Hi, we need a robot arm with a gripper that loads and unloads a CNC router for wood panels. Two people do that now, and it wrecks their backs. We sell about 60 a year to integrators. Each fits it to one customer's site, so stacks and machine can stand anywhere round it, and it has to turn all the way round. Panels lie flat and only the top face is free. They run from 800 × 450 mm up to 3,050 × 1,675 mm. The heaviest weighs 70 kg today, but rate the machine for 100 kg under the gripper. If two panels stick together, it has to notice.

Panel centres lie up to 3.0 m from the turning axis. The router's table is 0.9 m high, and a stack can be as low as 0.3 m. Swinging a full panel half a turn should take no more than 4 s, and it must be able to turn a panel end for end in either direction. The foot gets a 1.3 m square of concrete, and everything together has to stay under 2.1 t. It comes in on a fork truck. The site gives you 400 V three-phase through our existing drive cabinet, and air at 6 bar, 800 l/min of free air at most. Integrators swap grippers, so the tool face must be ISO 9409-1-125-6-M10.

The hall is full of wood dust, 5 to 40 °C, two shifts. The cell is fenced, but an emergency stop must not drop the panel. If the control fails at full speed and full load, the three big axes must still be caught mechanically. I'd like to build it for about €75,000 without the cabinet. How you make it and who supplies what is up to you.

**Design reasoning**

**A 100 kg panel, three metres out**

1. **Load cases.** I allow 80 kg for the gripper, so the flange is rated for 180 kg. The suction face lies 350 mm below the flange, and the flange 215 mm below the wrist centre. For a stack at 0.3 m the wrist therefore works at 0.865 m. At 105°/s and 3.0 m a 100 kg panel pulls sideways with 100 × 1.83² × 3.0 = 1.0 kN.

2. **The shoulder hangs out from the turning axis.** It is 750 mm out and, on a 1,000 mm pedestal, 1,590 mm up. The low stack then needs √(2,250² + 725²) = 2,364 mm of arm, and the link (1,350) and forearm (1,400) give 2,750. A shoulder over the axis would need 3,086 mm, and 180 kg would load it with 5.3 kN m instead of 4.0. When level, the link passes about 1.4 m above the floor, clear of the 0.9 m table.

3. **A gas balancer helps the shoulder.** At full stretch the load alone takes 180 × 9.81 × 2.75 = 4.9 kN m, and the arm's own weight more than doubles that. The A2 reducer is rated for 7.0. A larger reducer and motor would add mass to every slew. The cylinder's 63 mm piston on a 36 mm rod pulls with 36 kN at 170 bar. Its lever is 0.217 m with the link level, which takes off 7.7 kN m.

4. **The wrist motors sit behind the elbow.** Three motors weigh about 22.7 kg. At the wrist they would add 22.7 × 9.81 × 1.4 = 312 N m to A3; behind the elbow they counterweight the forearm. The price is three shafts through the forearm, then concentric shafts, spur gears and bevel gears.

5. **Two motor sizes and one wrist reducer size.** The price aim decides this: three large motors, three small ones, and the same 105:1 unit on A4, A5 and A6. Spur gears adapt it to 220:1 on A4 and A5, and 153:1 on A6.

| Axis | Needed, kN m (estimates) | Reducer rated / peak | Motor stall × ratio | °/s |
|---|---|---|---|---|
| A1 | 3.7, half turn in 4 s | 4.9 / 12 | 8.2 | 105 |
| A2 | 6.2, holding at worst | 7.0 / 17.5 | 8.5 | 101 |
| A3 | 4.2 holding, 7.2 speeding up | 4.4 / 11 | 8.1 | 107 |
| A4, A5 | 0.9, flange face upright | 1.1 / 2.7 | 1.5 | 136, 129 |
| A6 | 0.5, spinning a full-size panel | 0.7 / 1.75 | 1.1 | 206 |

   Screw friction carries the torque into the structure. At A3 it is 18 × 62 kN × 0.077 m × 0.15 = 12.9 kN m. At A4 and A5 it is 9 × 42 × 0.049 × 0.15 = 2.8 kN m, barely over the peak with 0.15 assumed, so the slip must be measured, or the pins sized to help. A2's main bearings are taper rollers for 20 kN m of tilt.

**Turning past a full circle without tearing the lines**

6. **A1 turns 370°.** Two fixed stops can't allow that, so the column's dog pushes a trailing stop along, 20° either way. It rides on a ring round the base's boss.

7. **Ten lines go up through the hollow reducer in one hose.** Its straight run of 1.09 m twists by 185° at most, or 170° a metre; the lines are bought for 180. Outside, the harness follows the link. The gripper's hose has a retractor with 500 mm of stroke, and no cable enters the wrist.

8. **Crush buffers are to catch A1, A2 and A3.** Full speed and full load bring about 7.2, 3.7 and 1.2 kJ. The aluminium tubes take 98 kN × 96 mm = 9.4 kJ, 92 × 52 = 4.8 and 68 × 35 = 2.4. They are replaced after a blow.

**Picking up from the top face only**

9. **Two vacuum bars with 124 small cells.** Separate large cups would need a valve each, or small panels would leave some open. Here each cell has a 1 mm throttle. At 0.4 bar of vacuum the cells hold 124 × 864 mm² × 0.04 = 4.3 kN. With foam friction taken as 0.5, that leaves 0.5 × (4.3 − 1.0) = 1.65 kN against the 1.0 kN sideways. That is only 4.3 / (1.0 + 1.0 / 0.5) = 1.4 times the suction needed, and the trade asks for about 2 with wood. The controller therefore keeps A1 to 70°/s when the panel's mass in its program is above 70 kg. The panel then pulls outward with 0.45 kN and, while A1 speeds up at rated torque, backward with 0.34; together that is 0.56, which gives 2.0. Friction and vacuum are assumed, so both must first be measured on the customer's panels.

10. **The bars float 25 mm on eight spring plungers**, so they settle on a stack that isn't level. A double-panel sensor is to find stuck panels.

11. **Four ejectors**, one at each bar end, use 4 × 165 = 660 l/min. The suction valves are open without current and the blow-off valves shut, so an emergency stop leaves the vacuum on.

**Heavy below, light beyond the elbow**

12. **Base, column and link are ductile iron; the forearm and wrist castings are A356.** Iron gives stiffness where the moments are largest. Aluminium saves mass where each kilogram loads A2 and A3. Welded boxes would need many plates and the same machining; sixty sets a year carry the patterns. Simple round covers are turned instead, since a pattern for each wouldn't pay.

13. **Each gear room is closed** by O-rings, lip seals or sealant against dust, with plugs to fill and drain it.

**Making**

| Pieces | Process | What it asks of the shape |
|---|---|---|
| Base, column, link, arm housing, wrist tube, wrist body, swing frame, gear cover | sand-cast, machined | 1.5° draft on the main walls, raised faces |
| Pedestal | cut and rolled S235, welded | top faced after welding |
| Extension, lids, turned covers, cartridges, tool flange | turned, then drilled or milled | round seats cut in few holdings |
| Shafts | turned, keyways milled, journals ground | seats stepped toward the ends |
| Spur gears | hobbed, case-hardened, bores ground | plain hubs |
| Beams, vacuum bars | extruded 6063, sawn, milled | constant section |
| Deck, side plates, brackets, connection box | laser-cut, some folded | flat blanks |
| Silencer housings | sintered PA12 | 3 mm walls |

Bought: motors, reducers, bevel gears, bearings, seals, balancer, buffers, retractor, hoses, valves, ejectors and sensors.

**Assembly and service**

1. Weld and face the pedestal; fit its two pins.
2. Join the A1 reducer, column and base on the bench, with the trailing stop between; bolt them to the pedestal and fit the A1 motor.
3. Fit the A2 and A3 reducers to the link, the link to the column, then the A2 motor and balancer.
4. Add the arm housing, A3 motor, drive shafts, extension and wrist motors.
5. Add the wrist tube, A4 reducer and wrist body. Press the wrist body's pins into the bare casting, so that their pressing force doesn't go through A4's bearings. Shim the bevel gears.
6. Add the swing frame, the A5 reducer, the bevel cartridges with their gears, the A6 reducer and the tool flange. Fill the oil rooms.
7. Fit the connection box, cables and retractor, then the gripper, built separately.

Motors come off from outside. Gauge bores at every axis reset its zero.

**Check against the brief**

- Reach 3.0 m at both heights: met; 3.40 m at the 0.3 m stack, 3.50 m at the table.
- Turning all round: met, 370°.
- 70 kg panel: met, about 160 kg at the flange of the 180 allowed.
- 100 kg rating: to be checked. The gripper comes to about 90 kg, not 80, so the flange must carry 190. That adds 10 × 9.81 × 1.4 = 137 N m to A3, which then holds 4.34 kN m of its rated 4.4; A2 gains up to 0.27, to 6.47 of 7.0. As the 4.2 and 6.2 in the table are estimates, the link, forearm and gripper must be weighed before the rating is given.
- Largest panel: the grip isn't shown, as 2.0 against about 2 rests on assumed friction and vacuum. It overhangs the bars by about 0.8 m at each end, so the sag of thin sheets is to be tested.
- Smallest panel: covers 40 cells, 0.69 kN at 0.2 bar; the leakage is to be tested.
- Stuck panels: to be tested. The sensor must tell two wooden panels from one at 113 mm from above, and a type that can is still to be named. It sits 490 mm from the gripper's middle, so the smallest panels must be gripped off-centre to lie under it.
- Half turn in 4 s: about 3.6 s at rated torque and 70°/s, from an estimated 4,300 kg m²; to be tested.
- Panel end for end: the axis allows it; the hose is to be tested. Beyond half a turn the cell's limits must stop the wrist.
- Foot: met, 1,130 mm of 1,300. Mass: met, about 1.8 t of 2.1.
- Fork truck: two tunnels in the base take the tines; the arm's balance on them is to be tested.
- 400 V, 6 bar and 800 l/min: met, 660 l/min. The buyer has yet to confirm that the cabinet gives 24 A per large motor and 8 A per small one.
- Tool face: met. Our gripper's pin is pressed into its deck and leaves with it; pressed into the flange, it would block the pin hole for a gripper that brings its own.
- Emergency stop: the vacuum stays on while air flows; the grip in a hard stop is to be tested. Holding the panel when the air fails is missed: there is no vacuum reservoir, so loss of air relies on non-return flaps and the fence. An air tank behind a non-return valve must feed the ejectors until the arm has set the panel down, which a pressure switch ahead of that valve must start, and the fence must stay locked that long. The tank's size is to be worked out from that time, from the 11 l of free air that the ejectors take each second, and from the lowest pressure at which they still hold.
- Mechanical catching: not shown, and to be tested. The buffers take more than the energy of motion, but at A2 the weight can add 6.2 kN m × 0.24 rad = 1.5 kJ as they fold: 5.2 against 4.8. Unless it proves less at the stops, A2 needs longer buffers. The drives must also be cut before contact, without the control's help.
- Dust, 5 to 40 °C and two shifts: to be tested. The life of reducers, bearings and gears must be worked out first.
- €75,000: not costed; suppliers' prices are needed first. Shared motors and reducers, turned covers and printed housings serve it.

Still open: the gear flanks aren't ground after hardening, so noise and backlash must be measured, and the flanks ground if need be. The bevel cartridges are held by their press fit alone, which warmth loosens, and they are pressed into the mounted frame, which loads the wrist's bearings; wider, screwed flanges and a sliding fit must replace the press. At full stretch A3 holds within 2% of its rating. A4 and A6 have no hard stops, so safety-rated limits in the cabinet must guard the hose; the buyer is to be asked for them.

The model that follows still lacks the air tank with its non-return valve and pressure switch, and the cartridges' screwed flanges. That holds up its release.

design.py (build123d, millimetres) builds the pieces and their assembly, and ends with product, the parts list, where each made piece names the folder of its shop programs. Its other words: bodies: what moves as one, the first standing still; joins: how the copies of a body hold; joints: a tree, each at 0 in the pose drawn; stops: copies that meet at the end of a range; loops: pins that close a linkage; couples: gears, screws, belts and cables; followers: pushed along until they touch; springs: their two ends; cables: drawn only; order: each copy with the way it comes from, and how far; show: about six seconds of the product at work; stands: false if it is held, hung or bolted down; mounted: what a wall, door or bench holds; pushed: stays until it is moved on; yearly: how many are made in a year; spec: the ratings, loads, sizes and flows of such a product; drives: what moves each axis; tools: tool points with their payload. Part 1 of 8:

FILE: design.py
"""Panel-loading robot: a six-axis shelf arm on a pedestal, with a vacuum traverse."""

import functools
import math
from bisect import bisect
from dataclasses import dataclass, replace
from itertools import accumulate

from build123d import *


# ---------------------------------------------------------------- skeleton and pose
PEDESTAL_H = 1000
SHOULDER_X, SHOULDER_Z = 750, 590  # A2 from the middle of the base's foot
LINK = 1350
FOREARM, ARM_DROP = 1400, 41  # wrist centre from A3
WRIST = 215  # flange face from the wrist centre
BASE_TURN, HEADING = 7, 197  # about z
LIFT, DIP = 29, 30  # link above the level, forearm below it
RANGES = {"A1": (-285, 85), "A2": (-111, 99), "A3": (-179, 96), "A4": (-350, 350), "A5": (-185, 65), "A6": (-367, 333)}  # from this pose; the controller keeps them
OVERRUN = 2  # A1, A2 and A3 meet their end stops so many degrees further on
DRAFT = math.tan(math.radians(1.5))
PRESS, TIGHT = 0.02, 0.03  # a pressed shaft is so much larger than its hole; pressed gears and couplings are keyed, and set with retaining compound that the joins leave out
JOURNAL_FIT, HEAVY_PRESS = 0.01, 0.06  # k5 under a bearing; steel in aluminium, which must hold when warm
PLAY, SLIP = 0.06, 0.02  # a running or locating shaft is so much smaller, and a keyed one that is pushed together by hand
END_PLAY, SPIGOT_PLAY = 0.1, 0.24
END_GAP = 0.5  # a shaft ends so far short of its gear's face, and a floating bearing of its floor
END_FLOAT = 1.5  # a shaft that slides into a socket stays so far clear of its floor and its mouth
CORD, GROOVE_W, GROOVE_DEPTH = 2, 3, 1.5  # O-rings, squeezed by a quarter

# ---------------------------------------------------------------- pedestal and base
SHELL_D, SHELL_T = 860, 12
PLATE_D, TOP_T, TOP_HOLE, TOP_STOCK = 1130, 33, 560, 2  # the top is faced flat after welding
FOOT_T, FOOT_HOLE, ANCHOR_CIRCLE, ANCHORS, ANCHOR_HOLE = 25, 780, 1020, 12, 22
BASE_HALF, BASE_CORNER, BASE_H = 415, 327, 190
SOLE_H, SOLE_TOP, BOLT_SEAT, DECK = 4, 28, 26, 177
SOLE_PAD = ((425, 135), (515, 62))  # along the diagonal, and the half width there
BASE_BOLT_CIRCLE, BASE_BOLT_SPREAD, WASHER_T = 940, 9, 4
BASE_PLAN_LOW = [(410, 226, 14), (180, 322, 60)]
BASE_PLAN_HIGH = [(398, 118, 14), (180, 205, 60)]
BASE_ROOM_LOW, BASE_ROOM_HIGH, BASE_CEILING, CEILING_RIM = (192, 312), (188, 200), 162, 156
FORK_SLOT = (208, 382, 160)  # from and to in x, height of the roof
FORK_WINDOW = 150  # half length of the opening under each slot
SLEW_BOSS_D = 300  # the A1 reducer's carrier stands out over it and keeps the trailing ring on
NECK_HALF, NECK_BACK, NECK_FACE, NECK_TOP, NECK_WALL = 160, 268, 330, 290, 15
CABLE_PORT_D, CABLE_PORT_Z = 90, 105
DUCT_HALF, DUCT_TOP = 72, 166  # the cables' way from the neck into the base
LAND_Z, LAND_R, LAND_NOSE = 180, 198, (130, 116)  # the faced land on which A1's trailing ring lies, greased: x and radius of its nose
RING_T, RING_PLAY, RING_R, RING_NOSE = 6, 0.8, 195, (290, 62)
RING_COLLAR = (340, 3)  # diameter and thickness; it leaves the ring 1 of lift under the carrier
TRAILING_T, TRAILING_TOE, TRAILING_FLANK = 50, (6, 245, 274), (20, 54)  # the block on the ring: half angle and radii of its toe; slant and length of its flanks
STOP_POST, STOP_POST_TOP, STOP_RIB = (40, 45, 110), 240, (24, 60)  # width, and depth at the top and the foot; thickness and reach of the rib under it

# ---------------------------------------------------------------- connection box
BOX_T, BOX_BEND_R = 3, 3
BOX_LOW, BOX_DEEP, BOX_LEAN, BOX_LIP = 35, 250, 20, 24
BOARD_W, BOARD_H, BOARD_T, BOARD_Z, BOARD_EDGE, STANDOFF_H = 200, 90, 1.6, 222, 5, 12
HOODS_AT = ((-95, 36), (-15, 36))  # on the panel, from its middle
HOOD_SIZE, HOOD_SCREW_PITCH = (44, 118, 88), 130
PANEL_EARTH_AT = (-60, -70)
HOSE_GLAND, GLAND_FLANGE, GLAND_SCREWS = (84, 38), (96, 8), 72  # at both ends of the hose through A1: diameter and height; width and thickness
AIR_AT = ((45, -75), (85, -75), (125, -75))
SOCKET_AT = ((110, 10), (110, 50), (110, 90), (-130, -45), (-130, -85))

# ---------------------------------------------------------------- column (rows: x, y0, y1, z0, z1, fullness)
COLUMN_ROWS = [(-258, -225, 256, 318, 515, 3), (100, -215, 270, 318, 598, 3.4), (300, -175, 282, 342, 658, 3.8),
               (450, -100, 296, 368, 708, 4), (600, -16, 304, 388, 754, 4.3), (933, -16, 300, 397, 773, 4.6)]
COLUMN_ROOM_ROWS = [(-234, -60, 70, 392, 441, 2.2), (-205, -118, 138, 368, 465, 2.6), (-140, -180, 208, 344, 489, 2.9), (-45, -210, 241, 333, 499, 3), (10, -208, 247, 332, 511, 3.1), (100, -200, 255, 332, 582, 3.4),
                    (200, -184, 262, 341, 614, 3.6), (300, -159, 267, 357, 643, 3.8), (450, -85, 281, 383, 693, 4), (590, -12, 240, 408, 734, 3.6), (720, -12, 150, 465, 715, 2.4)]
COLUMN_TAIL, COLUMN_NOSE = 215, 186
TURNTABLE_D, TURNTABLE_TOP, GEAR_ROOM_D, GEAR_ROOM_LOW = 520, 375, 486, 280
NOTCH_D, NOTCH_H, NOTCHES = 30, 58, 16
FLOOR_LOW, FLOOR_TOP, SLEW_MOTOR_X, SLEW_MOTOR_Z = 354, 385, 160, 382
CENTRE_RELIEF = (119, 1)  # the centre gear's bearing is pressed on the gear and slides into an H7 seat, whose floor meets the outer ring only
WELL_D, WELL_FROM, FILLER_AT = 292, -10, (-60, -90)
GUARD_BORE, GUARD_THROAT, GUARD_FACE_D = 324, 80, 268
GUARD_MOUTH, GUARD_MOUTH_Z, GUARD_RIM_R = 296, 582, 20
GUARD_CUT = [(960, 146), (770, 180, 260), (545, 324), (545, 340), (960, 340)]  # the slanted mouth, seen from above
SCOOP, SCOOP_AT, SCOOP_SLANT = (290, 84, 44), (430, 290, 462), -6  # the hollow in the flank: half length, radius of its section at the middle, depth
SHOULDER_FACE, SHOULDER_WALL, SHOULDER_BOSS_D = -20, 40, 330
SHOULDER_WALL_PLAN = [(1000, 23), (590, 23), (430, -120), (1000, -120)]
EAR_X, EAR_R, EAR_ROOT, EAR_ROOT_R = -330, 55, (-170, 440), 48  # the balancer's anchor
COLUMN_RIB = (180, 196)  # x of the ribs between the well and the walls
EAR_WALL, EAR_THREAD = 18, 44
GUSSET_REAR, GUSSET_Z = -175, 442  # the gusset that braces the anchor against the flank
GUSSET_ROWS = ((-305, 24, -160, 22), (-165, 32, -10, 30))  # y, radius at the rear, x and radius at the front
TAIL_RIB = (-260, -150, 0, 44)  # from floor to roof under the anchor's root: its two x and two y
EYE_Y, EYE_Z, EYE_PAD_TOP = 50, 774, 776
EYE_PAD = [(-51, -12, 6), (51, -12, 6), (52, 0), (49, 92, 12), (-49, 92, 12), (-52, 0)]  # the column lies on it while its turntable is cut
COLUMN_HOLDERS = ((-40, -236, 410), (120, -230, 400))  # they lead the harness under the balancer
COLUMN_NAME_AT, COLUMN_NAME_SLANT = (400, 297, 568), 4  # the name's pad behind the guard
HOLDER_PAD_D, HOLDER_H, HOLDER_RING = 56, 50, (84, 64, 30)
SHOULDER_LUG, SHOULDER_BUFFER_Y = (24, 45, -72), -48  # A2's two end stops: half width, thickness, y of the top

# ---------------------------------------------------------------- link (rows: x, y0, y1, z0, z1)
LINK_ROWS = [(-40, -322, -182, -110, 110), (20, -362, -178, -156, 154), (90, -396, -176, -176, 180), (170, -404, -174, -178, 184), (330, -404, -172, -174, 166), (550, -400, -172, -156, 152),
             (900, -386, -174, -126, 142), (1150, -378, -178, -118, 132), (1350, -344, -182, -118, 128)]
LINK_WALL, LINK_ROUND = 13, 55  # the radius of the back's two long edges
LINK_BEVEL, LINK_KEEL = (42, 0.42, 44), (60, 8, 30, 60)  # over the flank: width, its crease as a share of the height, radius; under it: width, its crease's lean and height, radius
HUB_CONE = ((185, 178), (164, 300), (140, 322), (0, 326))  # the lower hub runs into the beam: radius, depth
ELBOW_HUB = ((155, 252), (144, 334), (130, 348), (0, 352))
HUB_WAIST = (179, 128, 168)  # behind the lower hub's rim: radius, from and to in depth
LOWER_SEAT, UPPER_SEAT, HUB_RELIEF = 42, 36, 3  # the reducers' seats, and the cored room behind them
LINK_GAUGE_ANGLE = -82.5  # A2's mastering bore lies midway between two case screws
LINK_COVER_Y, LINK_COVER_D, LINK_COVER_T, LINK_PORT_D = -364, 216, 14, 160
LUG_AT = (-30, 215)  # the balancer's pin
LUG_OUTLINE = [(-88, 0), (-80, 290, 48), (260, 110), (260, 0)]
LUG_FACES = (-329, -268)
LINK_HOLDERS, LINK_HOLDER_Y, LINK_HOLDER_Z = (380, 760, 1120), -414, 60
GAUGE_POCKET, GAUGE_POCKET_SIZE = (885, -176, 66), (42, 26)  # in the flank; diameter and depth

# ---------------------------------------------------------------- balancer
BALANCER_Y, PIN_FACE = -368, -320
# It pulls with 36 kN when the link is level and 46 kN at most, which tilts each pin with 2.2 kN m.
# An M24 screw on a hardened washer draws the pin's collar onto its face with 270 kN, so that the joint stays shut up to 3.8 kN m.
PIN_D, PIN_COLLAR, PIN_SPIGOT, PIN_SHANK, PIN_WASHER = 45, (80, 15), (50, 8), 81, (25, 60, 8)
BALANCER_EYE_D, BALANCER_EYE_W, BALANCER_STROKE = 84, 64, 450  # the stroke outlasts the pin's whole circle, so that A2's buffers stop an overrun
BARREL_D, PISTON_D, PISTON_L, ROD_D, BARREL_FLOOR, GLAND_L, BALANCER_SPARE = 92, 63, 45, 36, 70, 80, 10
ACCUMULATOR_D, ACCUMULATOR_L, ACCUMULATOR_OFF, MANIFOLD = 124, 230, 112, (330, 380)

# ---------------------------------------------------------------- forearm
ARM_ROWS = [(-200, -74, 74, -222, 140, 5), (-120, -96, 76, -220, 140, 4.5), (0, -108, 78, -203, 138, 4),
            (150, -113, 98, -182, 112, 3), (320, -124, 126, -170, 90, 2.4), (505, -120, 120, -161, 79, 2)]
ARM_WALL, ARM_REAR, ARM_FRONT, ARM_D, ARM_COLLAR, ARM_BORE = 11, -200, 520, 244, 30, 170
ELBOW_FACE, ELBOW_BOSS_D, ELBOW_WALL = -115, 230, 22
ELBOW_MOTOR_Y, ELBOW_MOTOR_WALL, MOTOR_SEAT_D = 85, 25, 254
GEAR_CASE, GEAR_CASE_FLOOR, BULKHEAD = (50, 160), -167, -143
MOTOR_PLATE, MOTOR_PLATE_T = (73, 178), 16
ARM_HOLDERS = ((30, 146), (280, 104), (155, 124))  # x, z of the pads on top
# The hose retractor on the forearm's back
RAIL_X, RAIL_Y, RAIL_Z, RAIL, RAIL_WALL, RAIL_END, RAIL_FOOT = (-640, 250), -50, 230, 44, 3, 10, (50, 8)
SLIDE_L, SLIDE_STROKE, SLIDE_ROD, RETRACTOR_SPRING = 60, 500, 22, (32, 3)
HOSE_OVER_RAIL, HOSE_LOOP_R, HOSE_CLAMP_X = 75, 195, -75
ELBOW_LUG, ELBOW_BUFFER_Y, ELBOW_LUG_PAD = (20, -157), -137, 48  # A3's end stop: half width, y of the top; the wall is doubled so far round it
NAME_PAD, ARM_NAME_AT = (165, 50), (422, 128)  # length and height; x and y of its face
GEAR_CASE_PORT_X = -183
LINE_PAD = (300, 134)  # x, y of the pad on the left
LINE_HOLDER_PATH = [(328, 2), (268, 2), (246, 48), (10, 160)]
LINE_HOLDER_W, LINE_HOLDER_T, LINE_HOLDER_R, LINE_HOLDER_TILT = 50, 4, 5, 40
LINE_HOLDER_TONGUE = (18, 16)  # the long leg is so wide, from so far along it
LINE_CLAMP, LINE_CLAMP_FROM, LINE_CLAMP_SCREWS = (108, 18, 22), 10, 6  # under the tongue: length, width, height; its screws lie so far from its ends
TOOL_LINES = ((14, 20), (14, 38), (14, 56), (11, 73), (10, 88))  # diameter, and place along the clamp
EXTENSION_END, EXTENSION_FLOOR, EXTENSION_BORE, SPIGOT_L = 720, 548, 208, 5
FLUTE, FLUTE_DEPTH = (160, 36), 3  # four along the extension, between the groups of screws
LID_POSTS, LID_POST_H, LID_T = 150, 60, 12  # the lid that shuts the spur gears' room
TUBE_FLANGE_T, TUBE_D_REAR, TUBE_D_FRONT, TUBE_WALL, TUBE_COLLAR = 22, 210, 196, 10, (213, 8)
TUBE_RING_D, TUBE_RING_FROM, TUBE_END, TUBE_BULKHEAD = 208, 1100, 1138, 22
ROLL_FACE = 1106  # where the A4 reducer's carrier stands
TUBE_PLUG_X, TUBE_PLUG_SEAT = 1050, 94

# ---------------------------------------------------------------- wrist drive
# The spur gears' flanks would be ground after hardening. They are hobbed to size before it, and only their bores and seal seats are ground
MODULE, FACE_W, BACKLASH = 2, 20, 0.15
PINION_Z, WHEEL_Z, HAND_WHEEL_Z = 22, 46, 32
SHAFT_OFF = MODULE * (PINION_Z + WHEEL_Z) // 2
MOTOR_OFF = SHAFT_OFF + MODULE * PINION_Z
IDLER_X = MODULE * PINION_Z
CROSS_X = IDLER_X + MODULE * (PINION_Z + HAND_WHEEL_Z) // 2
REAR_GEAR_X, BEND_GEAR_X, ROLL_GEAR_X, GEAR_HUB = -195.5, 551, 577, 3
REAR_BEARING_X, FRONT_BEARING_X, INNER_BEARING_X = -165, 536, 519.5
COUPLING_D, COUPLING_L, FRONT_COUPLING_X, COUPLING_SEAL = 35, 42, 473, (52, 7)
RETAINER_T, RETAINER_HALF, RETAINER_LIP = 2, (42, 70), 2.5  # the plate over the extension's bearings, and how far it covers their outer rings
GEAR_BORE, STUB_D, BEND_JOURNAL, ROLL_JOURNAL = 19, 12, 35, 47
# The side shafts reach 5000 rpm and whirl at 6900; the A6 line reaches 5250 rpm and whirls at 7400. The A4 shaft passes the A3 input's neck with 4 mm to spare.
SIDE_SHAFT_D, HAND_SHAFT_D, INNER_D, SHOULDER_NECK_D, ELBOW_NECK_D = 28, 30, 23, 30, 18
SIDE_SEAL, WHEEL_SEAL = (25, 40, 7), (60, 80, 8)  # lip seals: shaft, seat, width
TUBE_SEAL, HUB_SEAL, QUILL_SEAL, STUB_SEAL, JOINT_SEAL = (35, 45, 7), (37, 52, 8), (32, 45, 7), (14, 22, 5), (50, 62, 5)
SEAL_SLEEVE, SEAL_SHOULDER = (28, 32, 17), 3  # the ring on the quill over which its key's top passes the sun's seal; a seal stops on so wide a shoulder
# The wrist holds its own input gears. Their shafts slide on keys in sockets of the forearm's, so that the arm's warmth and tolerances don't reach the mesh.
BEND_SOCKET_X, HAND_SOCKET_X, QUILL_SEAT_D, QUILL_BORE = 1084, 1036, 28, 15
SHIM = (STUB_D, 18, 0.5)  # DIN 988, chosen on assembly to set each bevel gear's mesh
GEAR_WASHER, SLEW_WASHER = (6.6, 26, 3), (11, 40, 4)  # bore, outside, thickness
SPACER, TUBE_SPACER = (20.2, 23.5), (35.2, 38, GEAR_HUB)
SLEW_MODULE, SLEW_PINION_Z, SLEW_WHEEL_Z, SLEW_FACE_W, SLEW_GEAR_Z = 2.5, 24, 104, 26, 324
SLEEVE_D, SLEEVE_BORE, SLEEVE_FLANGE, SLEEVE_TOP = 80, 72, (124, 8), 386
MITRE_Z, MITRE_L, BEVEL_Z, BEND_PINION_L, BEND_WHEEL_L = 20, 34, 30, 53, 48  # teeth, and mounting distances from the apex
TOE = 0.75  # where a bevel gear's teeth begin, as a share of its cone
SLEW_RATIO, SHOULDER_RATIO, ELBOW_RATIO, WRIST_RATIO = 257, 267, 252, 105

# ---------------------------------------------------------------- wrist
NECK_ROWS = [(-222, -76, 76, -76, 76, 2), (-192, -64, 68, -62, 62, 2.1), (-150, -54, 62, -45, 45, 2.4), (-90, -52, 60, -44, 44, 2.8), (0, -51, 58, -44, 44, 3)]
WRIST_FLANGE_D, WRIST_FLANGE_T, WRIST_COLLAR = 204, 22, (156, 6)
WRIST_HUB = [(50, -54), (50, 22), (62, 40), (62, 72)]  # radius, y
HUB_RIGHT, BEND_FACE = -54, 72
HUB_WEB = (17.5, 21)  # from and to how deep under the hub's right face the shoulder of the A5 joint's seal lies
NECK_ROOM = [(46, -226), (46, -196), (35.5, -160), (35.5, -84)]  # radius, x
PINION_CARTRIDGE, PINION_FLANGE, PINION_SHIM_T = (65, 42), (126, 216, 8), 0.5  # outside and bore; diameter, the seat's distance from the apex, thickness
HUB_PORT = (31, 12)  # angle from the front, y
HUB_GAUGE_ANGLE = 100  # A5's mastering bore lies midway between a carrier screw and a diamond pin
LEFT_CHEEK, LEFT_CHEEK_FOOT = (76, 106), (112, 56)
CHEEK_RELIEF = (-62, 82)  # behind this x the left cheek's inner face stands back to this y, so that it slides over the wrist body's two pins
RIGHT_CHEEK, RIGHT_CHEEK_R, RIGHT_CHEEK_FOOT_R = (-122, -58), 86, 54
CHAMBER_WALL, CHAMBER_FLOOR = 16, -86
DRUM = [(60, 100), (105, 132, 8), (105, 169)]  # radius, x
DRUM_RIDGE = (124, 79, 10, -40, 58)  # A5's end stops, which the neck meets just past the range: x, z, radius, from and to in y
CHEEK_RING = (96, 2)
CROSS_BOSS_D, CROSS_BOSS_END = 66, 45
HAND_COVER_H, HAND_COVER_EDGE, HAND_COVER_ROOM, HAND_COVER_SEAT = 24, 18, 11, 13
BEND_COVER = [(100, 0), (100, 18), (98, 18), (98, 62, 14), (45, 70, 200), (0, 70)]  # radius, height
BEND_COVER_ROOM, BEND_COVER_SEAT, BEND_PLUG_R, BEND_PLUG_SEAT = (150, 48), 38, 58, 62
BEND_NOTCH = (186, 18, 10)  # over the reducer's screws: circle, diameter, depth
CARTRIDGE_D, CARTRIDGE_FROM, CARTRIDGE_FLANGE, CARTRIDGE_BORE = 50, MITRE_L, (58, 6), 29
HAND_GEAR_Y, CROSS_SUNK = 95, 4  # the cross shafts' outer bearings lie so deep in their cartridges, behind a snap ring
IDLER_RACE, IDLER_COLLAR, IDLER_PILOT, IDLER_WASHER = (16, 24), (28, 6), 10, (8.4, 27, 4)  # the idler's pin
FLANGE_D, FLANGE_T, FLANGE_CIRCLE, FLANGE_BORE = 160, 18, 125, 80  # ISO 9409-1-125-6-M10

# ---------------------------------------------------------------- traverse, from the flange face
DECK_T, DECK_UNDER = 15, -12
DECK_OUTLINE = [(-300, 280, 10), (-185, 280, 20), (-150, 372, 10), (176, 372, 10), (210, 280, 20), (320, 280, 20), (410, 170, 20)]  # one half
DECK_WINDOWS = [(-235, -130, -170, 170), (130, 235, -170, 170), (-70, 70, 150, 310), (-70, 70, -310, -150)]
HOSE_AT, HOSE_HOLE, HOSE_FOOT = (352, -100), 50, (110, 16)
HOSE_LINES = ((0, 12), (-10, -8), (10, -8))  # bus and air in the hose's foot
SLOT = ((4.1, 0), (4.1, 4.5), (8, 4.5), (8, 8.5), (4.3, 12.2))  # half of a slot 8: across, deep
SLOT_LIP = 4.5
BEAM_X, BEAM_W, BEAM_H, BEAM_L, BEAM_PITCH, BEAM_CELL = 280, 40, 160, 720, 40, (32, 18)
BEAM_BEVEL, BEAM_WINDOW, BEAM_WINDOW_Y, BEAM_CORE, CAP_T = (56, 40), (100, 50), 235, 6.8, 4
BAR_Y, BAR_L, BAR_W, BAR_H, BAR_TOP, BAR_SLOT_Y = 300, 1432, 140, 48, -282, 48
BAR_CORE, BAR_CHAMBER, BAR_UPPER_CELL, BAR_GROOVE = 30, (19, 57, 4, 31), (19, 36, 35, 44), (4, 18, 30)
END_T, END_H, END_BEVEL = 20, 52, 8
END_PORTS = (0, 28, -46)  # supply, blow-off, gauge
END_POCKET, AIRWAY_D = (8, 57, 5, 30, 9), 5  # across from and to, up from and to, deep
GASKET_T, GASKET_SQUEEZED = 1, 0.8
FOAM_T, CELL_PITCH, CELLS, CELL_Y, CELL_SIZE, THROTTLE_D = 20, 44, 31, 36, (22, 44), 1
SILENCER_WALL = 3
SILENCER_FOAM_T = 15
EJECTOR_L, EJECTOR_HEAD, NOZZLE_D, EXHAUSTS_X, EXHAUST_D = 110, (36, 4), 1.6, (-572, 620), 20  # each nozzle takes 165 l/min of free air
PLUNGER_X, PLUNGER_PAIR, PLUNGER_STROKE, SHELF_Z = 335, 35, 25, -150
PLUNGER_ROD, PLUNGER_BUSH, PLUNGER_COLLAR, PLUNGER_FOOT, PLUNGER_CAP, PLUNGER_SPRING = 12, (20, 20), (30, 22), (22, 18), (30, 42), (22, 2.2)
BRACKET_T, BRACKET_W, BRACKET_H, BRACKET_REACH = 5, 120, 52, 62
BLOCK_T, BLOCK_W, TIE_X, TIE_W, TIE_WINDOW = 18, 70, 150, 100, (52, 380)
CROSSBAR_X, CROSSBAR, CROSSBAR_WALL, CROSSBAR_L, CROSSBAR_HOLES = 490, 40, 3, 700, (22, 80, 9)
CROSSBAR_FOOT = (76, 124, 5)
SENSOR, SENSOR_Y = (110, 170, 48), 20
PANEL_SENSOR, PANEL_SENSOR_AT = (40, 170, 36), (506, -283)  # it looks down past the bar's inner edge
CLAMP_T, CLAMP_R, CLAMP_TAB, CLAMP_TAB_Y, CLAMP_ARM_W, CLAMP_REACH = 4, 6, (48, 4), -304, 44, 736  # the tab: width, and gap over the bar
POST, POST_WALL, POST_X, POST_SLEEVE = 40, 3, 550, (8.4, 18)
TERMINAL_BOX, TERMINAL_LID, TERMINAL_WALL, TERMINAL_Z = (340, 150, 80), 14, 1.5, -72
SIDE_Y, SIDE_T, HOLDER_T = 372, 4, 12
SIDE_OUTLINE = [(-145, 0, 4), (-108, 0, 4), (-108, -52, 8), (-68, -64, 8), (-68, -115, 15), (145, -115, 15), (145, 0, 4), (172, 0, 4), (172, -48, 4),
                (205, -48, 8), (232, -75, 10), (232, -274, 6), (-200, -274, 20), (-275, -242, 12), (-275, -215, 12), (-145, -200, 20)]
SIDE_WINDOWS = [[(-53, -236, 14), (173, -236, 14), (173, -181, 14), (-53, -181, 14)], [(-255, -231, 5), (-160, -256, 8), (-160, -217, 8)]]
SIDE_HOLES = [(44, -69, 86, 4, -149), (24, -45, 46, 5, -255)]  # diameter, first x, pitch, count, z
VALVE_PLATE, VALVE_WINDOWS, VALVE_SLOTS = (-145, 172, -122), ((-62, 12), (26, 54), (76, 140)), ((-30, -26), (118, -26), (-30, -102))
VALVE_WINDOW_Z, VALVE_SLOT = (-88, -40), (44, 12)
VALVES, VALVES_AT, VALVE_LID = (50, 100, 36), (40, -64), (30, 0.8)  # the lid's seam: height and width
VALVE_OUTLETS, VALVE_PLUG = (10, -10), (32, 24, 44)  # in both flanks: suction and blow-off; the coils' plug: height, diameter, length
AIR_UNIT_Z, AIR_UNIT_OFF, AIR_BRACKET = -205.5, 24, (-112, 3)  # the unit's axis, and how far behind the side plate it lies; where its bracket begins, and its thickness
PORT_BLOCK, REGULATOR, FILTER = (-22, 23, 44), (36, 78, 42), (82, 152, 38)  # from and to in x, and size across
HOSE_D, HOSE_BORE, HARNESS_D = 60, 52, 62
HOSE_PATH = [(0, 0, 18), (16, 0, 72), (86, 14, 132), (200, 62, 176), (350, 185, 232), (430, 330, 312), (440, 420, 372), (425, 480, 440)]  # from the hose's foot
PANEL, PANEL_AT = (2130, 1230, 22), (-80, 45)

# ---------------------------------------------------------------- standard sizes
PITCH = {3: 0.5, 4: 0.7, 5: 0.8, 6: 1, 8: 1.25, 10: 1.5, 12: 1.75, 16: 2, 20: 2.5, 24: 3, 9.73: 0.907, 13.16: 1.337}
G_EIGHTH, G_QUARTER = 9.73, 13.16  # G1/8, G1/4
CLEARANCE = {3: 3.4, 4: 4.5, 5: 5.5, 6: 6.6, 8: 9, 10: 11, 12: 13.5, 16: 17.5, 20: 22, 24: 26}
CAP_HEAD = {3: (5.5, 2.5), 4: (7, 3), 5: (8.5, 4), 6: (10, 5), 8: (13, 6), 10: (16, 8), 12: (18, 10), 16: (24, 14), 20: (30, 17)}  # ISO 4762: head, key
COUNTERBORE = {4: 8, 5: 10, 6: 11, 8: 15, 10: 18, 12: 20, 16: 26, 24: 48}
BEARINGS = {"6004": (20, 42, 12), "6005": (25, 47, 12), "6804": (20, 32, 7), "6807": (35, 47, 7), "6901": (12, 24, 6), "6906": (30, 47, 9), "6907": (35, 55, 10),
            "61910": (50, 72, 12), "61820": (100, 125, 13)}
CIRCLIPS = {12: (1, 11.5, 3.3, 1.8, 1.7), 20: (1.2, 19, 4, 2.6, 2), 30: (1.5, 28.6, 5, 3.5, 2)}  # DIN 471: thickness, groove, lug, band, eye
SNAP_RINGS, CLIP_PLAY = {24: (21.3, 24.8, 1), 32: (29.3, 32.8, 1), 42: (38.6, 43.2, 1.5)}, 0.1  # for these bores: inside, groove, thickness; a groove is so much wider than its ring
HARD_WASHER = (13, 24, 2.5)  # bore, outside, thickness
GAUGE_BORE = (6, 8)  # the two links of each axis have one side by side; a gauge's two pins drop in at the mastering pose, which fixes the motor's turn
BUTTON_HEAD = {5: (9.5, 2.75, 3), 6: (10.5, 3.3, 4), 8: (14, 4.4, 5), 10: (17.5, 5.5, 6)}  # ISO 7380: head, height, key
CLINCH_HOLE, SEALING_RING, SCREW_RING, BONDED_SEAL = 6.4, (10, 13.5, 1), (6.2, 10, 1), (10.7, 17, 1.5)  # a clinch nut M5; DIN 7603; for M10
KEY_6, KEY_LOW, KEY_4, KEY_10 = (6, 6, 16, 3.5, 2.8), (6, 4, 14, 2.5, 1.6), (4, 4, 14, 2.5, 1.8), (10, 8, 22, 5, 3.3)  # DIN 6885: b, h, l, t1, t2
QUILL_KEY, STUB_KEY = (6, 4, 25, 2.5, 1.6), (4, 4, 20, 2.5, 1.8)


# ---------------------------------------------------------------- sculpted bodies

def section(x, y0, y1, z0, z1, n, mid, slope):
    """The outline across X: y0 to y1 wide at height mid, z0 to z1 high. n is 2 for an ellipse and 6 for nearly a square; both halves lean in by the draft."""
    y, half, edges = (y0 + y1) / 2, (y1 - y0) / 2, []
    for high in (z1 - mid, z0 - mid):
        lean = min(slope * abs(high), 0.6 * half)
        turns = [k * math.pi / 400 for k in range(401)]
        rise = [abs(math.sin(t)) ** (2 / n) if 0 < k < 400 else 0 for k, t in enumerate(turns)]
        fine = [Vector(x, y + (half - lean * r) * math.copysign(abs(math.cos(t)) ** (2 / n), math.cos(t)), mid + high * r) for t, r in zip(turns, rise)]
        run = [0, *accumulate((b - a).length for a, b in zip(fine, fine[1:]))]
        spots = [(bisect(run, s := run[-1] * k / 12) - 1, s) for k in range(1, 12)]
        points = [fine[0], *(fine[i] + (fine[i + 1] - fine[i]) * ((s - run[i]) / (run[i + 1] - run[i])) for i, s in spots), fine[-1]]
        ways = [Vector(0, -lean, way * high).normalized() * (run[-1] / 12) for way in (1, -1)]
        edges.append(Edge.make_spline(points, ways, parameters=list(range(13)), scale=False))
    return Wire(edges)


def rounded(row, depth, how):
    """Rows that close an end over depth: a "dome", or a barrel about "y" or "z"."""
    x, y0, y1, z0, z1, n, mid = row
    y, out = (y0 + y1) / 2, []
    for f in (0.12, 0.2, 0.3, 0.4, 0.5, 0.6, 0.7, 0.8, 0.87, 0.93, 0.97, 0.99, 1):
        back = math.sqrt(1 - f * f)
        full = (1 - back ** n) ** (1 / n)
        fy, fz = {"dome": (f, f), "y": (full, f), "z": (f, full)}[how]
        out.append((x + depth * (1 - back), y + (y0 - y) * fy, y + (y1 - y) * fy, mid + (z0 - mid) * fz, mid + (z1 - mid) * fz, n, mid))
    return out


def even(rows):
    """Rows at even steps, on curves that pass through the given ones and never overshoot them."""
    steps = [math.hypot(b[0] - a[0], max(abs(v - u) for u, v in zip(a[1:5], b[1:5]))) for a, b in zip(rows, rows[1:])]
    rates = [[(v - u) / h for u, v in zip(a, b)] for a, b, h in zip(rows, rows[1:], steps)]
    slopes = [rates[0], *([2 * p * q / (p + q) if p * q > 0 else 0 for p, q in zip(a, b)] for a, b in zip(rates, rates[1:])), rates[-1]]
    out, count = [], min(max(round(sum(steps) / 25), 16), 40)
    for i in range(count):
        s, k = i * sum(steps) / (count - 1), 0
        while k < len(steps) - 1 and s > steps[k]:
            s, k = s - steps[k], k + 1
        t, h = s / steps[k], steps[k]
        out.append([(1 + 2 * t) * (1 - t) ** 2 * a + t * (1 - t) ** 2 * h * p + t * t * (3 - 2 * t) * b + t * t * (t - 1) * h * q
                    for a, b, p, q in zip(rows[k], rows[k + 1], slopes[k], slopes[k + 1])])
    return out


def body(rows, start=None, end=None, parting="z", mid=0):
    """A smooth solid along X through rows (x, y0, y1, z0, z1, n), drafted from the plane where y or z is mid. start, end: (depth, how) closes that end."""
    at = Plane.XY if parting == "z" else Plane((0, 0, 0), (1, 0, 0), (0, 1, 0))
    rows = [(x, y0, y1, z0, z1, n, mid) if parting == "z" else (x, -z1, -z0, y0, y1, n, mid) for x, y0, y1, z0, z1, n in rows]
    about = lambda how: "z" if how == parting else how
    if start:
        rows = rounded(rows[0], start[0], about(start[1])) + rows[1:]
    if end:
        rows = rows[:-1] + rounded(rows[-1], -end[0], about(end[1]))[::-1]
    rows = even(rows)
    near = [(rows[max(k - 1, 0)], rows[min(k + 1, len(rows) - 1)]) for k in range(len(rows))]
    steep = [min(math.hypot(1, max(abs(b[1] - a[1]), abs(b[2] - a[2])) / (b[0] - a[0])), 4) for a, b in near]
    return Solid.make_loft([at * section(*r, DRAFT * s) for r, s in zip(rows, steep)])


def cored(rows, sides=24):
    """A core along X through rows (x, y0, y1, z0, z1, n), with so many flat sides. Like the body round it, it is highest where y is 0."""
    def corners(x, y0, y1, z0, z1, n):
        full = lambda value: math.copysign(round(abs(value), 9) ** (2 / n), value)
        return [(x, (y1 if u > 0 else -y0) * full(u), (z0 + z1 + (z1 - z0) * full(v) * (1 - 0.04 * abs(full(u)))) / 2) for u, v in circle_of(2, sides)]
    return Solid.make_loft([Wire.make_polygon(corners(*row)) for row in rows], ruled=True)


def inset(rows, wall):
    """The rows of the room inside a wall."""
    return [(x, y0 + wall, y1 - wall, z0 + wall, z1 - wall, n) for x, y0, y1, z0, z1, n in rows]


# ---------------------------------------------------------------- plain features

def along_x(x=0, y=0, z=0):
    """A plane whose normal is +X; its own x is Y."""
    return Plane((x, y, z), (0, 1, 0), (1, 0, 0))


def along_y(x=0, y=0, z=0):
    """A plane whose normal is +Y; its own x is X."""
    return Plane((x, y, z), (1, 0, 0), (0, 1, 0))


def along_z(x=0, y=0, z=0):
    return Plane((x, y, z), (1, 0, 0), (0, 0, 1))


def flipped(plane):
    return Plane(plane.origin, plane.x_dir, -plane.z_dir)


def polar(radius, degrees):
    return (radius * math.cos(math.radians(degrees)), radius * math.sin(math.radians(degrees)))


def circle_of(d, count, first=0):
    return tuple(polar(d / 2, first + k * 360 / count) for k in range(count))


def groups_of(d, count, spread, first=0):
    """Groups of holes on a circle, each spread about its middle by the given angles."""
    return tuple(polar(d / 2, first + k * 360 / count + a) for k in range(count) for a in spread)


def grid_of(xs, ys):
    return tuple((x, y) for x in xs for y in ys)


def outline(points, plane=Plane.XY):
    """A sketch through corners (u, v), or (u, v, radius) where one is rounded."""
    with BuildSketch(plane) as sketch:
        with BuildLine():
            Polyline(*[p[:2] for p in points], close=True)
        make_face()
        for u, v, radius in (p for p in points if len(p) == 3):
            fillet(sketch.vertices().sort_by_distance((u, v, 0))[0], radius)
    return sketch.sketch


def rectangle(u0, u1, v0, v1, radius=0):
    return [(u, v, radius) if radius else (u, v) for u, v in ((u0, v0), (u1, v0), (u1, v1), (u0, v1))]


def drop(a, ra, b, rb, plane=Plane.XY):
    """A sketch round two circles and their common tangents."""
    heading = math.degrees(math.atan2(b[1] - a[1], b[0] - a[0]))
    side = math.degrees(math.acos((ra - rb) / math.dist(a, b)))
    on = lambda c, r, angle: tuple(Vector(c) + Vector(polar(r, heading + angle)))[:2]
    with BuildSketch(plane) as sketch:
        with BuildLine():
            ThreePointArc(on(a, ra, side), on(a, ra, 180), on(a, ra, -side))
            Line(on(a, ra, -side), on(b, rb, -side))
            ThreePointArc(on(b, rb, -side), on(b, rb, 0), on(b, rb, side))
            Line(on(b, rb, side), on(a, ra, side))
        make_face()
    return sketch.sketch


def turned(profile, plane=Plane.XY):
    """The solid of a profile (radius, height) about the plane's normal."""
    with BuildPart() as part:
        revolve(outline(profile, Plane(plane.origin, plane.x_dir, -plane.y_dir)), Axis(plane.origin, plane.z_dir))
    return part.part


def disc(d, low, high, plane=Plane.XY, bore=0):
    return turned(rectangle(bore / 2, d / 2, low, high), plane)


def prism(points, low, high, plane=Plane.XY):
    with BuildPart() as part:
        extrude(outline(points, plane.offset(low)), high - low, dir=plane.z_dir)
    return part.part


def cut(*tools):
    add(list(tools), mode=Mode.SUBTRACT)


def copies(shape, plane, points):
    return [shape.moved(plane.location * Pos(u, v)) for u, v in points]


def lozenge(low, high, across="y", pull="z", mid=0, reach=1500):
    """All between two faces that lie at low and high in the parting and lean together by the draft on both sides of it."""
    lean = min(reach * DRAFT, (high - low) / 2 - 1)
    points = [(low, mid), (low + lean, mid - lean / DRAFT), (high - lean, mid - lean / DRAFT), (high, mid), (high - lean, mid + lean / DRAFT), (low + lean, mid + lean / DRAFT)]
    way = {"x": Vector(1, 0, 0), "y": Vector(0, 1, 0), "z": Vector(0, 0, 1)}
    return prism(points, -reach, reach, Plane((0, 0, 0), way[across], way[across].cross(way[pull])))


def tapered(low_points, low, high_points, high, plane=Plane.XY):
    with BuildPart() as part:
        loft([outline(low_points, plane.offset(low)), outline(high_points, plane.offset(high))], ruled=True)
    return part.part


def folded(path, thickness, radius):
    """The corners of a bent sheet's section, from the corners of its middle line."""
    points = [Vector(p) for p in path]
    normals = [(b - a).normalized().rotate(Axis.Z, 90) for a, b in zip(points, points[1:])]
    sides = []
    for side in (1, -1):
        corners = []
        for point, before, after in zip(points, normals[:1] + normals, normals + normals[-1:]):
            corner = point + (before + after) * (side * thickness / 2 / (1 + before.dot(after)))
            turn = before.cross(after).Z * side
            corners.append((corner.X, corner.Y) if abs(turn) < 1e-9 else (corner.X, corner.Y, radius if turn > 0 else radius + thickness))
        sides.append(corners)
    return sides[0] + sides[1][::-1]


def moved_plane(frame, plane):
    return Plane(frame.location * plane.location)


def radial(plane, radius, angle, level):
    """The plane that touches a cylinder about another's normal, at an angle and a level. Its normal points outward."""
    return moved_plane(plane, Plane((*polar(radius, angle), level), (0, 0, 1), (*polar(1, angle), 0)))


@dataclass(frozen=True, eq=False)
class Holes:
    """Like holes that go in against the plane's normal.

    kind: through, flat (a counterbore or spot face), blind, ream, seat (a bored fit), tap (blind) or thread (tapped through).
    above: how far the metal stands over the plane. lead: the chamfer at the mouth. fine: the pitch of a fine thread."""
    name: str
    plane: Plane
    points: tuple
    d: float
    depth: float
    kind: str = "through"
    above: float = 0
    lead: float = 0
    fine: float = 0

    @property
    def pitch(self):
        return self.fine or PITCH[self.d]

    @property
    def pilot(self):
        """Diameter and depth of the drill that goes before the tap or reamer."""
        if self.kind in ("tap", "thread"):
            return round((self.d - self.pitch) * 10 + 0.01) / 10, self.depth + math.ceil(2 * self.pitch)
        return (self.d - 0.3, self.depth + 2) if self.kind == "ream" else (self.d, self.depth)

    def solids(self):
        r, (pilot, deep) = self.d / 2, self.pilot
        mouth = [(0, self.above), (r + self.lead, self.above), (r, self.above - self.lead)] if self.lead else [(0, self.above), (r, self.above)]
        tip = (0, -deep - pilot / 2 * math.tan(math.radians(31)))
        floor = {"blind": [tip], "tap": [(pilot / 2, -self.depth), (pilot / 2, -deep), tip], "ream": [(pilot / 2, -self.depth), (pilot / 2, -deep), tip]}
        return copies(turned(mouth + [(r, -self.depth)] + floor.get(self.kind, [(0, -self.depth)])), self.plane, self.points)

    def threads(self):
        at = lambda u, v, w: [round(c, 3) for c in self.plane.from_local_coords((u, v, w))]
        return [{"male": False, "d": self.d, "pitch": self.pitch, "from": at(u, v, 0), "to": at(u, v, -self.depth)} for u, v in self.points if self.kind in ("tap", "thread")]


MIDDLE = ((0, 0),)


def seat(name, plane, d, depth, lead=1, above=0, points=MIDDLE):
    return Holes(name, plane, points, d, depth, "seat", above, lead)


def gauge_bore(plane, deeper=0):
    return Holes("mastering bore", plane, MIDDLE, GAUGE_BORE[0], GAUGE_BORE[1] + deeper, "ream")


def oil_port(plane, d, wall):
    """The thread of a taper plug, M16 x 1.5 or R1/8, through a wall; in a thick wall an oil way leads on from it."""
    fine, length = (1.5, 14) if d == 16 else (0, 11)
    if wall <= 24:
        return [Holes("oil port", plane, MIDDLE, d, wall, "thread", fine=fine)]
    return [Holes("oil port", plane, MIDDLE, d, length, "tap", fine=fine), Holes("oil way", plane, MIDDLE, round(d / 2), wall)]


def face_groove(plane, ring):
    """The groove in a face for an O-ring of that bore."""
    return disc(ring + CORD + GROOVE_W, -GROOVE_DEPTH, 0, plane, ring + CORD - GROOVE_W)


def snap_groove(d, face, way):
    """Lower wall, width and root diameter of a snap ring's groove in a bore, beside a bearing's face; way: the side on which the ring lies."""
    _, root, thickness = SNAP_RINGS[d]
    width = thickness + CLIP_PLAY
    return min(face, face + way * width), width, root


def groove_ring(groove, plane=Plane.XY):
    start, width, root = groove
    return disc(root, start, start + width, plane)


def bore(holes):
    """Cuts each set of holes from the part that is being built."""
    for group in holes:
        cut(*group.solids())


@dataclass(frozen=True, eq=False)
class Bolts:
    """Screws whose heads bear on the plane; grip is what they clamp."""
    plane: Plane
    points: tuple
    d: int
    length: float
    grip: float
    head: str = "Cap"

    def on(self, frame):
        return replace(self, plane=moved_plane(frame, self.plane))

    def from_behind(self, z):
        """The same pattern, screwed in the other way with the heads at z."""
        return replace(self, plane=flipped(along_z(z=z)), points=tuple((u, -v) for u, v in self.points))

    def places(self, *frames, down=0):
        return [frame * self.plane.location * Pos(u, v, -down) for frame in frames for u, v in self.points]

    def but(self, angles):
        """The same circle without the screws that lie at these angles, as seen from the tips."""
        return replace(self, points=tuple(p for p in self.points if all(math.dist(p, polar(math.hypot(*p), -a)) > 1 for a in angles)))

    def clear(self, start=0, end=None):
        return Holes(f"clearance for M{self.d}", self.plane.offset(-start), self.points, CLEARANCE[self.d], (end or self.grip) - start)

    def sunk(self, above):
        return Holes(f"seats for M{self.d} heads", self.plane.offset(above), self.points, COUNTERBORE[self.d], above, "flat")

    def tapped(self, through=0):
        depth = through or math.ceil(self.length - self.grip + 1.5 * PITCH[self.d] + 0.5)
        return Holes(f"M{self.d} threads", self.plane.offset(-self.grip), self.points, self.d, depth, "thread" if through else "tap")

@dataclass(frozen=True, eq=False)
class Shaft:
    """A shaft along z from 0: steps (diameter, length), and keys (middle, diameter there, size) whose ways face +x.

    socket: diameter and depth of a seat in the far end; slot: the key that slides into it. recess: the same for a bearing and its snap ring in the near end; seal: the lip seal behind it.
    screws: the ends (0, 1) that take a gear's screw. clips: (place, diameter) of its circlips."""
    steps: tuple
    keys: tuple
    bore: float = 0
    socket: tuple = None
    slot: tuple = None
    recess: tuple = None
    seal: tuple = None
    screws: tuple = ()
    clips: tuple = ()

    @property
    def length(self):
        return sum(length for _, length in self.steps)

    def profile(self, edge=0.5):
        """The outside from z = 0 up, with a lead-in at each end."""
        points, z = [], 0
        for d, length in self.steps:
            points += [(d / 2, z), (d / 2, z + length)]
            z += length
        (first, _), (last, _) = points[0], points[-1]
        return [(first - edge, 0), (first, edge), *points[1:-1], (last, z - edge), (last - edge, z)]

    def mouth(self):
        """The inside of the far end, from its face inward."""
        if not self.socket:
            return [(self.bore / 2, self.length)]
        r, floor = self.socket[0] / 2, self.length - self.socket[1]
        return [(r + 0.3, self.length), (r, self.length - 0.3), (r, floor), (self.bore / 2, floor)]

    def throat(self):
        """The inside of the near end, from its face inward."""
        if not self.recess:
            return [(self.bore / 2, 0)]
        r, floor = self.recess[0] / 2, self.recess[1]
        seal_r, seal_floor = self.seal[1] / 2, floor + 1 + self.seal[2]
        return [(r + 0.3, 0), (r, 0.3), (r, floor), (seal_r + 0.2, floor), (seal_r, floor + 0.6), (seal_r, seal_floor), (self.bore / 2, seal_floor)]

    def grooves(self):
        """Lower wall, width and root diameter of each circlip's groove."""
        return [(z - CLIP_PLAY / 2, CIRCLIPS[d][0] + CLIP_PLAY, CIRCLIPS[d][1]) for z, d in self.clips]

    def inner_groove(self):
        return snap_groove(self.recess[0], self.recess[1] - BEARINGS["6901"][2], -1)

    def slot_outline(self):
        """The open slot through the socket's wall, as a key that is centred on the end would lie, and its plane."""
        return (self.slot[0] + PLAY, 0, 2 * (self.slot[2] + 5)), Plane((0, 0, self.length), (0, 0, 1), (1, 0, 0))

    def end_holes(self):
        faces = flipped(along_z(z=-END_GAP)), along_z(z=self.length + END_GAP)
        return [GEAR_SCREW.on(faces[end]).tapped() for end in self.screws]

    def key_planes(self):
        return [Plane((d / 2 - key[3], 0, z), (0, 0, 1), (1, 0, 0)) for z, d, key in self.keys]


@dataclass(frozen=True, eq=False)
class Reducer:
    """A two-stage cycloidal reducer along z, from its carrier's face."""
    flange_d: int
    body_d: int
    carrier_d: int
    length: int
    flange: tuple
    pilot_d: int
    sun_d: int
    journal_d: int
    pins: int
    post_angle: int = 48

    def level(self, share):
        return round(self.length * share)

    @property
    def spigot_ring(self):
        """The bore and the level of the O-ring on the case's far spigot."""
        return round(self.body_d - 2 * GROOVE_DEPTH), self.flange[1] + 4

    def ports(self, first):
        """The planes of the filling and the draining plug in the rim of the case's flange, between its screws."""
        return [radial(Plane.XY, self.flange_d / 2, angle, self.level(0.3) + 3) for angle in (first, first + 180)]

    def port_holes(self, first, d):
        ring, pin = self.pin_ring
        return [holes for plane in self.ports(first) for holes in oil_port(plane, d, self.flange_d / 2 - ring + 2 * pin)]

    @property
    def race_r(self):
        return round(0.2 * self.carrier_d + 0.3 * self.body_d)

    @property
    def crank_r(self):
        return round(0.34 * self.carrier_d)

    @property
    def planet_r(self):
        return self.crank_r - self.sun_d / 2

    @property
    def waist_r(self):
        """The radius of the carrier under its main bearings."""
        return round(self.carrier_d / 2 - 0.3 * (self.race_r - self.carrier_d / 2))

    @property
    def pin_ring(self):
        """The radius at which the pins lie, and their own."""
        return (self.carrier_d / 2 + self.race_r) / 2, (self.race_r - self.carrier_d / 2) / 4


@dataclass(frozen=True, eq=False)
class Motor:
    """A servo motor along z, from its flange's face; the shaft points to -z."""
    flange: int
    flange_t: int
    spigot_d: int
    circle: int
    across: int
    length: int
    shaft_d: int
    shaft_l: int
    hub_l: int
    key: tuple
    screw: Bolts
    ring: int

    def level(self, share):
        return round(self.length * share)

    def centre_hole(self):
        return self.screw.on(flipped(along_z(z=-self.shaft_l - END_GAP))).tapped()


@dataclass(frozen=True, eq=False)
class Buffer:
    """An aluminium tube between steel caps, along z from its foot. It folds at a steady force over two thirds of its length, and is renewed after a blow."""
    d: int
    length: int
    wall: float
    cap: float
    thread: int
    kilonewtons: int

    @property
    def stud(self):
        return round(1.5 * self.thread)

    @property
    def stroke(self):
        return round((self.length - 2 * self.cap) * 2 / 3)

    def hole(self, plane):
        return Holes("buffer", plane, MIDDLE, self.thread, self.stud + 2, "tap")


@dataclass(frozen=True, eq=False)
class Dog:
    """An end stop's plate under some of a reducer's case screws, about the reducer's axis with its nose on +x.

    screws: their angles. foot, nose: half angle and outer radius. buffer, buffer_r: what the nose's flanks strike, and where."""
    reducer: Reducer
    case_bolts: Bolts
    screws: tuple
    length: int
    thickness: int
    foot: tuple
    nose: tuple
    buffer: Buffer = None
    buffer_r: int = 0

    def bolts(self):
        return replace(self.case_bolts, plane=flipped(Plane.XY), points=tuple(polar(math.hypot(*self.case_bolts.points[0]), a) for a in self.screws),
                       length=self.length, grip=self.case_bolts.grip + self.thickness)

    def seat(self, angle):
        return Pos(0, 0, self.reducer.flange[0] - self.thickness) * Rot(0, 0, angle)

    def buffer_seat(self, middle, side, plane):
        """The drafted face of a lug whose buffer meets a flank when the nose points to middle. plane: across the axis, through the buffer's foot."""
        angle = middle + side * self.nose[0]
        out, ahead = Vector(polar(1, angle)), Vector(polar(1, angle + side * 90))
        return moved_plane(plane, Plane(out * self.buffer_r + ahead * (self.buffer.length + self.buffer.d / 2 * DRAFT), out, Vector(0, 0, DRAFT) - ahead))


@dataclass(frozen=True, eq=False)
class Silencer:
    """A housing over a bar's exhaust: its place along the bar, its size, and how far its screws lie from its middle."""
    x: int
    size: tuple
    screws: int

    @property
    def bolts(self):
        return Bolts(along_z(z=10), ((-self.screws, 0), (self.screws, 0)), 5, 16, 10)

    @property
    def plane(self):
        return along_z(self.x, 0, BAR_H)

    @property
    def plenum(self):
        return self.size[2] - SILENCER_WALL - SILENCER_FOAM_T


# ---------------------------------------------------------------- bought drives
PILOT_L = 5
SLEW = Reducer(480, 410, 320, 130, (25, 55), 200, 116, 100, 52)
SHOULDER = Reducer(370, 320, 270, 150, (35, 65), 180, 80, 48, 44)
ELBOW = Reducer(310, 262, 216, 125, (27, 53), 110, 64, 40, 40)
ROLL = Reducer(200, 160, 124, 62, (34, 54), 80, 48, 45, 36, 58)
BEND = replace(ROLL, journal_d=20)
HAND = replace(BEND, flange=(8, 28))
GEAR_SCREW = Bolts(along_z(z=GEAR_WASHER[2]), MIDDLE, 6, 16, GEAR_WASHER[2] + END_GAP, "Button")
SLEW_GEAR_SCREW = Bolts(along_z(z=SLEW_WASHER[2]), MIDDLE, 10, 20, SLEW_WASHER[2] + END_GAP, "Button")
LARGE = Motor(192, 16, 180, 215, 172, 300, 32, 58, SLEW_FACE_W - END_GAP, KEY_10, SLEW_GEAR_SCREW, 183)
SMALL = Motor(110, 10, 95, 115, 100, 215, GEAR_BORE, 40, FACE_W - END_GAP, KEY_6, GEAR_SCREW, 100)
SLEEVE_RING, SHOULDER_RING, WRIST_RING, EXTENSION_RING, NOZZLE_RING = 86, 190, 114, 212, 6  # bores of the O-rings in faces
SLEW_PORTS, SHOULDER_PORTS, ELBOW_PORTS, HAND_PORTS = 0, 67.5, 81, 67.5  # the angle of the first plug in each case
LID_RING = EXTENSION_BORE - round(2 * GROOVE_DEPTH)

# Where reducers, motors and shafts sit, in the coordinates of the link that carries them.
SLEW_AT = along_z(z=BASE_H)
SHOULDER_ON_COLUMN = flipped(along_y(SHOULDER_X, SHOULDER_FACE, SHOULDER_Z))
SHOULDER_ON_LINK = flipped(along_y(0, SHOULDER_FACE))
ELBOW_ON_LINK = flipped(along_y(LINK, ELBOW_FACE))
ELBOW_ON_ARM = flipped(along_y(0, ELBOW_FACE))
ROLL_ON_ARM = along_x(ROLL_FACE, 0, -ARM_DROP)
ROLL_ON_WRIST = along_x(ROLL_FACE - FOREARM)
BEND_AT = along_y(0, BEND_FACE)
HAND_ON_SWING = flipped(along_x(WRIST - FLANGE_T))
HAND_ON_TOOL = along_z(z=FLANGE_T)
SLEW_MOTOR_AT = Plane((SLEW_MOTOR_X, 0, SLEW_MOTOR_Z), (-1, 0, 0), (0, 0, 1))
SHOULDER_MOTOR_AT = Plane((SHOULDER_X, SHOULDER_FACE + SHOULDER_WALL, SHOULDER_Z), (0, 0, -1), (0, 1, 0))
ELBOW_MOTOR_AT = Plane((0, ELBOW_MOTOR_Y, 0), (0, 0, 1), (0, 1, 0))
WRIST_MOTORS_AT = [flipped(along_x(ARM_REAR - MOTOR_PLATE_T, 0, z - ARM_DROP)) for z in (MOTOR_OFF, -MOTOR_OFF, 0)]
ARM_AXIS = along_x(0, 0, -ARM_DROP)
SIDE_SHAFTS = ((0, SHAFT_OFF), (0, -SHAFT_OFF))
RIGHTWARD = flipped(along_y())  # its own coordinates are x and z
PANEL_PLANE = Plane((0, -NECK_FACE - BOX_DEEP, BOX_LOW), (1, 0, 0), (0, -math.cos(math.radians(BOX_LEAN)), math.sin(math.radians(BOX_LEAN))))
PANEL_L = (NECK_TOP - BOX_LOW) / math.cos(math.radians(BOX_LEAN))
PANEL_AT_BOX = moved_plane(PANEL_PLANE, along_z(0, PANEL_L / 2))
BOX_WALL = RIGHTWARD.offset(NECK_FACE)
LINE_HOLDER_AT = along_y(LINE_PAD[0], LINE_PAD[1], -ARM_DROP).rotated((0, LINE_HOLDER_TILT, 0))

# ---------------------------------------------------------------- screws of the arm
# All are class 10.9 or better and are set with thread locker, which also seals the threads that run through. M8 heads on cast aluminium are tightened to 18 kN, which it bears.
BASE_BOLTS = Bolts(along_z(z=BOLT_SEAT + WASHER_T), groups_of(BASE_BOLT_CIRCLE, 4, (-BASE_BOLT_SPREAD, BASE_BOLT_SPREAD), 45), 24, 100, BOLT_SEAT + TOP_T + 2 * WASHER_T, "Hexagon")
BASE_DOWELS, LOCATING_PIN = circle_of(BASE_BOLT_CIRCLE, 2, 45), (20, 32, 19)  # diameter, length, depth in the pedestal
DIAMOND_HEAD_L, DIAMOND_SHANK = 14.5, (12, 16)  # the second pin stands on its head's shoulder; diameter and length
SLEW_CARRIER_BOLTS = Bolts(flipped(along_z(z=-26)), circle_of(260, 12, 15), 16, 50, 26)
SLEW_CASE_BOLTS = Bolts(flipped(along_z(z=SLEW.flange[0])), circle_of(445, NOTCHES, 180 / NOTCHES), 12, 55, 30)
SLEEVE_BOLTS = Bolts(flipped(along_z(z=-PILOT_L - SLEEVE_FLANGE[1])), circle_of(110, 4, 45), 6, 20, SLEEVE_FLANGE[1])
SHOULDER_CARRIER_BOLTS = Bolts(flipped(along_z(z=-SHOULDER_WALL)), groups_of(240, 4, (-18, 0, 18)), 16, 65, SHOULDER_WALL)
SHOULDER_CASE_BOLTS = Bolts(flipped(along_z(z=SHOULDER.flange[0])), circle_of(346, 24), 12, 55, 30)
ELBOW_CARRIER_BOLTS = Bolts(flipped(along_z(z=-ELBOW_WALL - HARD_WASHER[2])), circle_of(154, 18, 10), 12, 40, ELBOW_WALL + HARD_WASHER[2])  # 62 kN each: 200 MPa under the washer, 12.9 kN m by friction
DIAMOND_PLAY, DIAMOND_PRESS = 0.06, 0.05  # of a diamond pin's head and of its shank
ELBOW_DOWELS, ELBOW_DOWEL_DEPTH = circle_of(188, 2), 13.5
ELBOW_CASE_BOLTS = Bolts(flipped(along_z(z=ELBOW.flange[0])), circle_of(287, 20), 10, 45, 26)
WRIST_CARRIER_BOLTS = Bolts(along_z(z=ROLL.level(0.82)), groups_of(98, 3, (-20, 0, 20), 60), 10, 75, ROLL.level(0.82))  # three through each of the carrier's posts, tightened to 42 kN
WRIST_DOWELS, WRIST_DOWEL_DEPTH = circle_of(98, 3)[1:], 11.5
ROLL_CASE_BOLTS = Bolts(along_z(z=ROLL.flange[1] + WRIST_FLANGE_T), circle_of(182, 20), 8, 40, WRIST_FLANGE_T)
BEND_CASE_BOLTS = Bolts(along_z(z=BEND.flange[1]), circle_of(182, 16, 11.25), 8, 35, 20)
BEND_COVER_BOLTS = Bolts(along_z(z=BEND_COVER_SEAT), circle_of(178, 4, 45), 6, 50, BEND_COVER_SEAT)
HAND_CASE_BOLTS = Bolts(flipped(along_z(z=HAND.flange[0])), circle_of(182, 16, 11.25), 8, 35, 20)
HAND_CARRIER_BOLTS = Bolts(flipped(along_z(z=-9)), groups_of(100, 3, (-18, 0, 18), 60), 8, 25, 9)
LARGE_MOTOR_BOLTS = Bolts(along_z(z=LARGE.flange_t), circle_of(LARGE.circle, 4, 45), 12, 35, LARGE.flange_t)
SMALL_MOTOR_BOLTS = Bolts(along_z(z=SMALL.flange_t), circle_of(SMALL.circle, 4, 45), 8, 25, SMALL.flange_t)
LINK_COVER_BOLTS = Bolts(flipped(along_y(LINK, LINK_COVER_Y - 6)), circle_of(190, 10), 6, 16, 6)
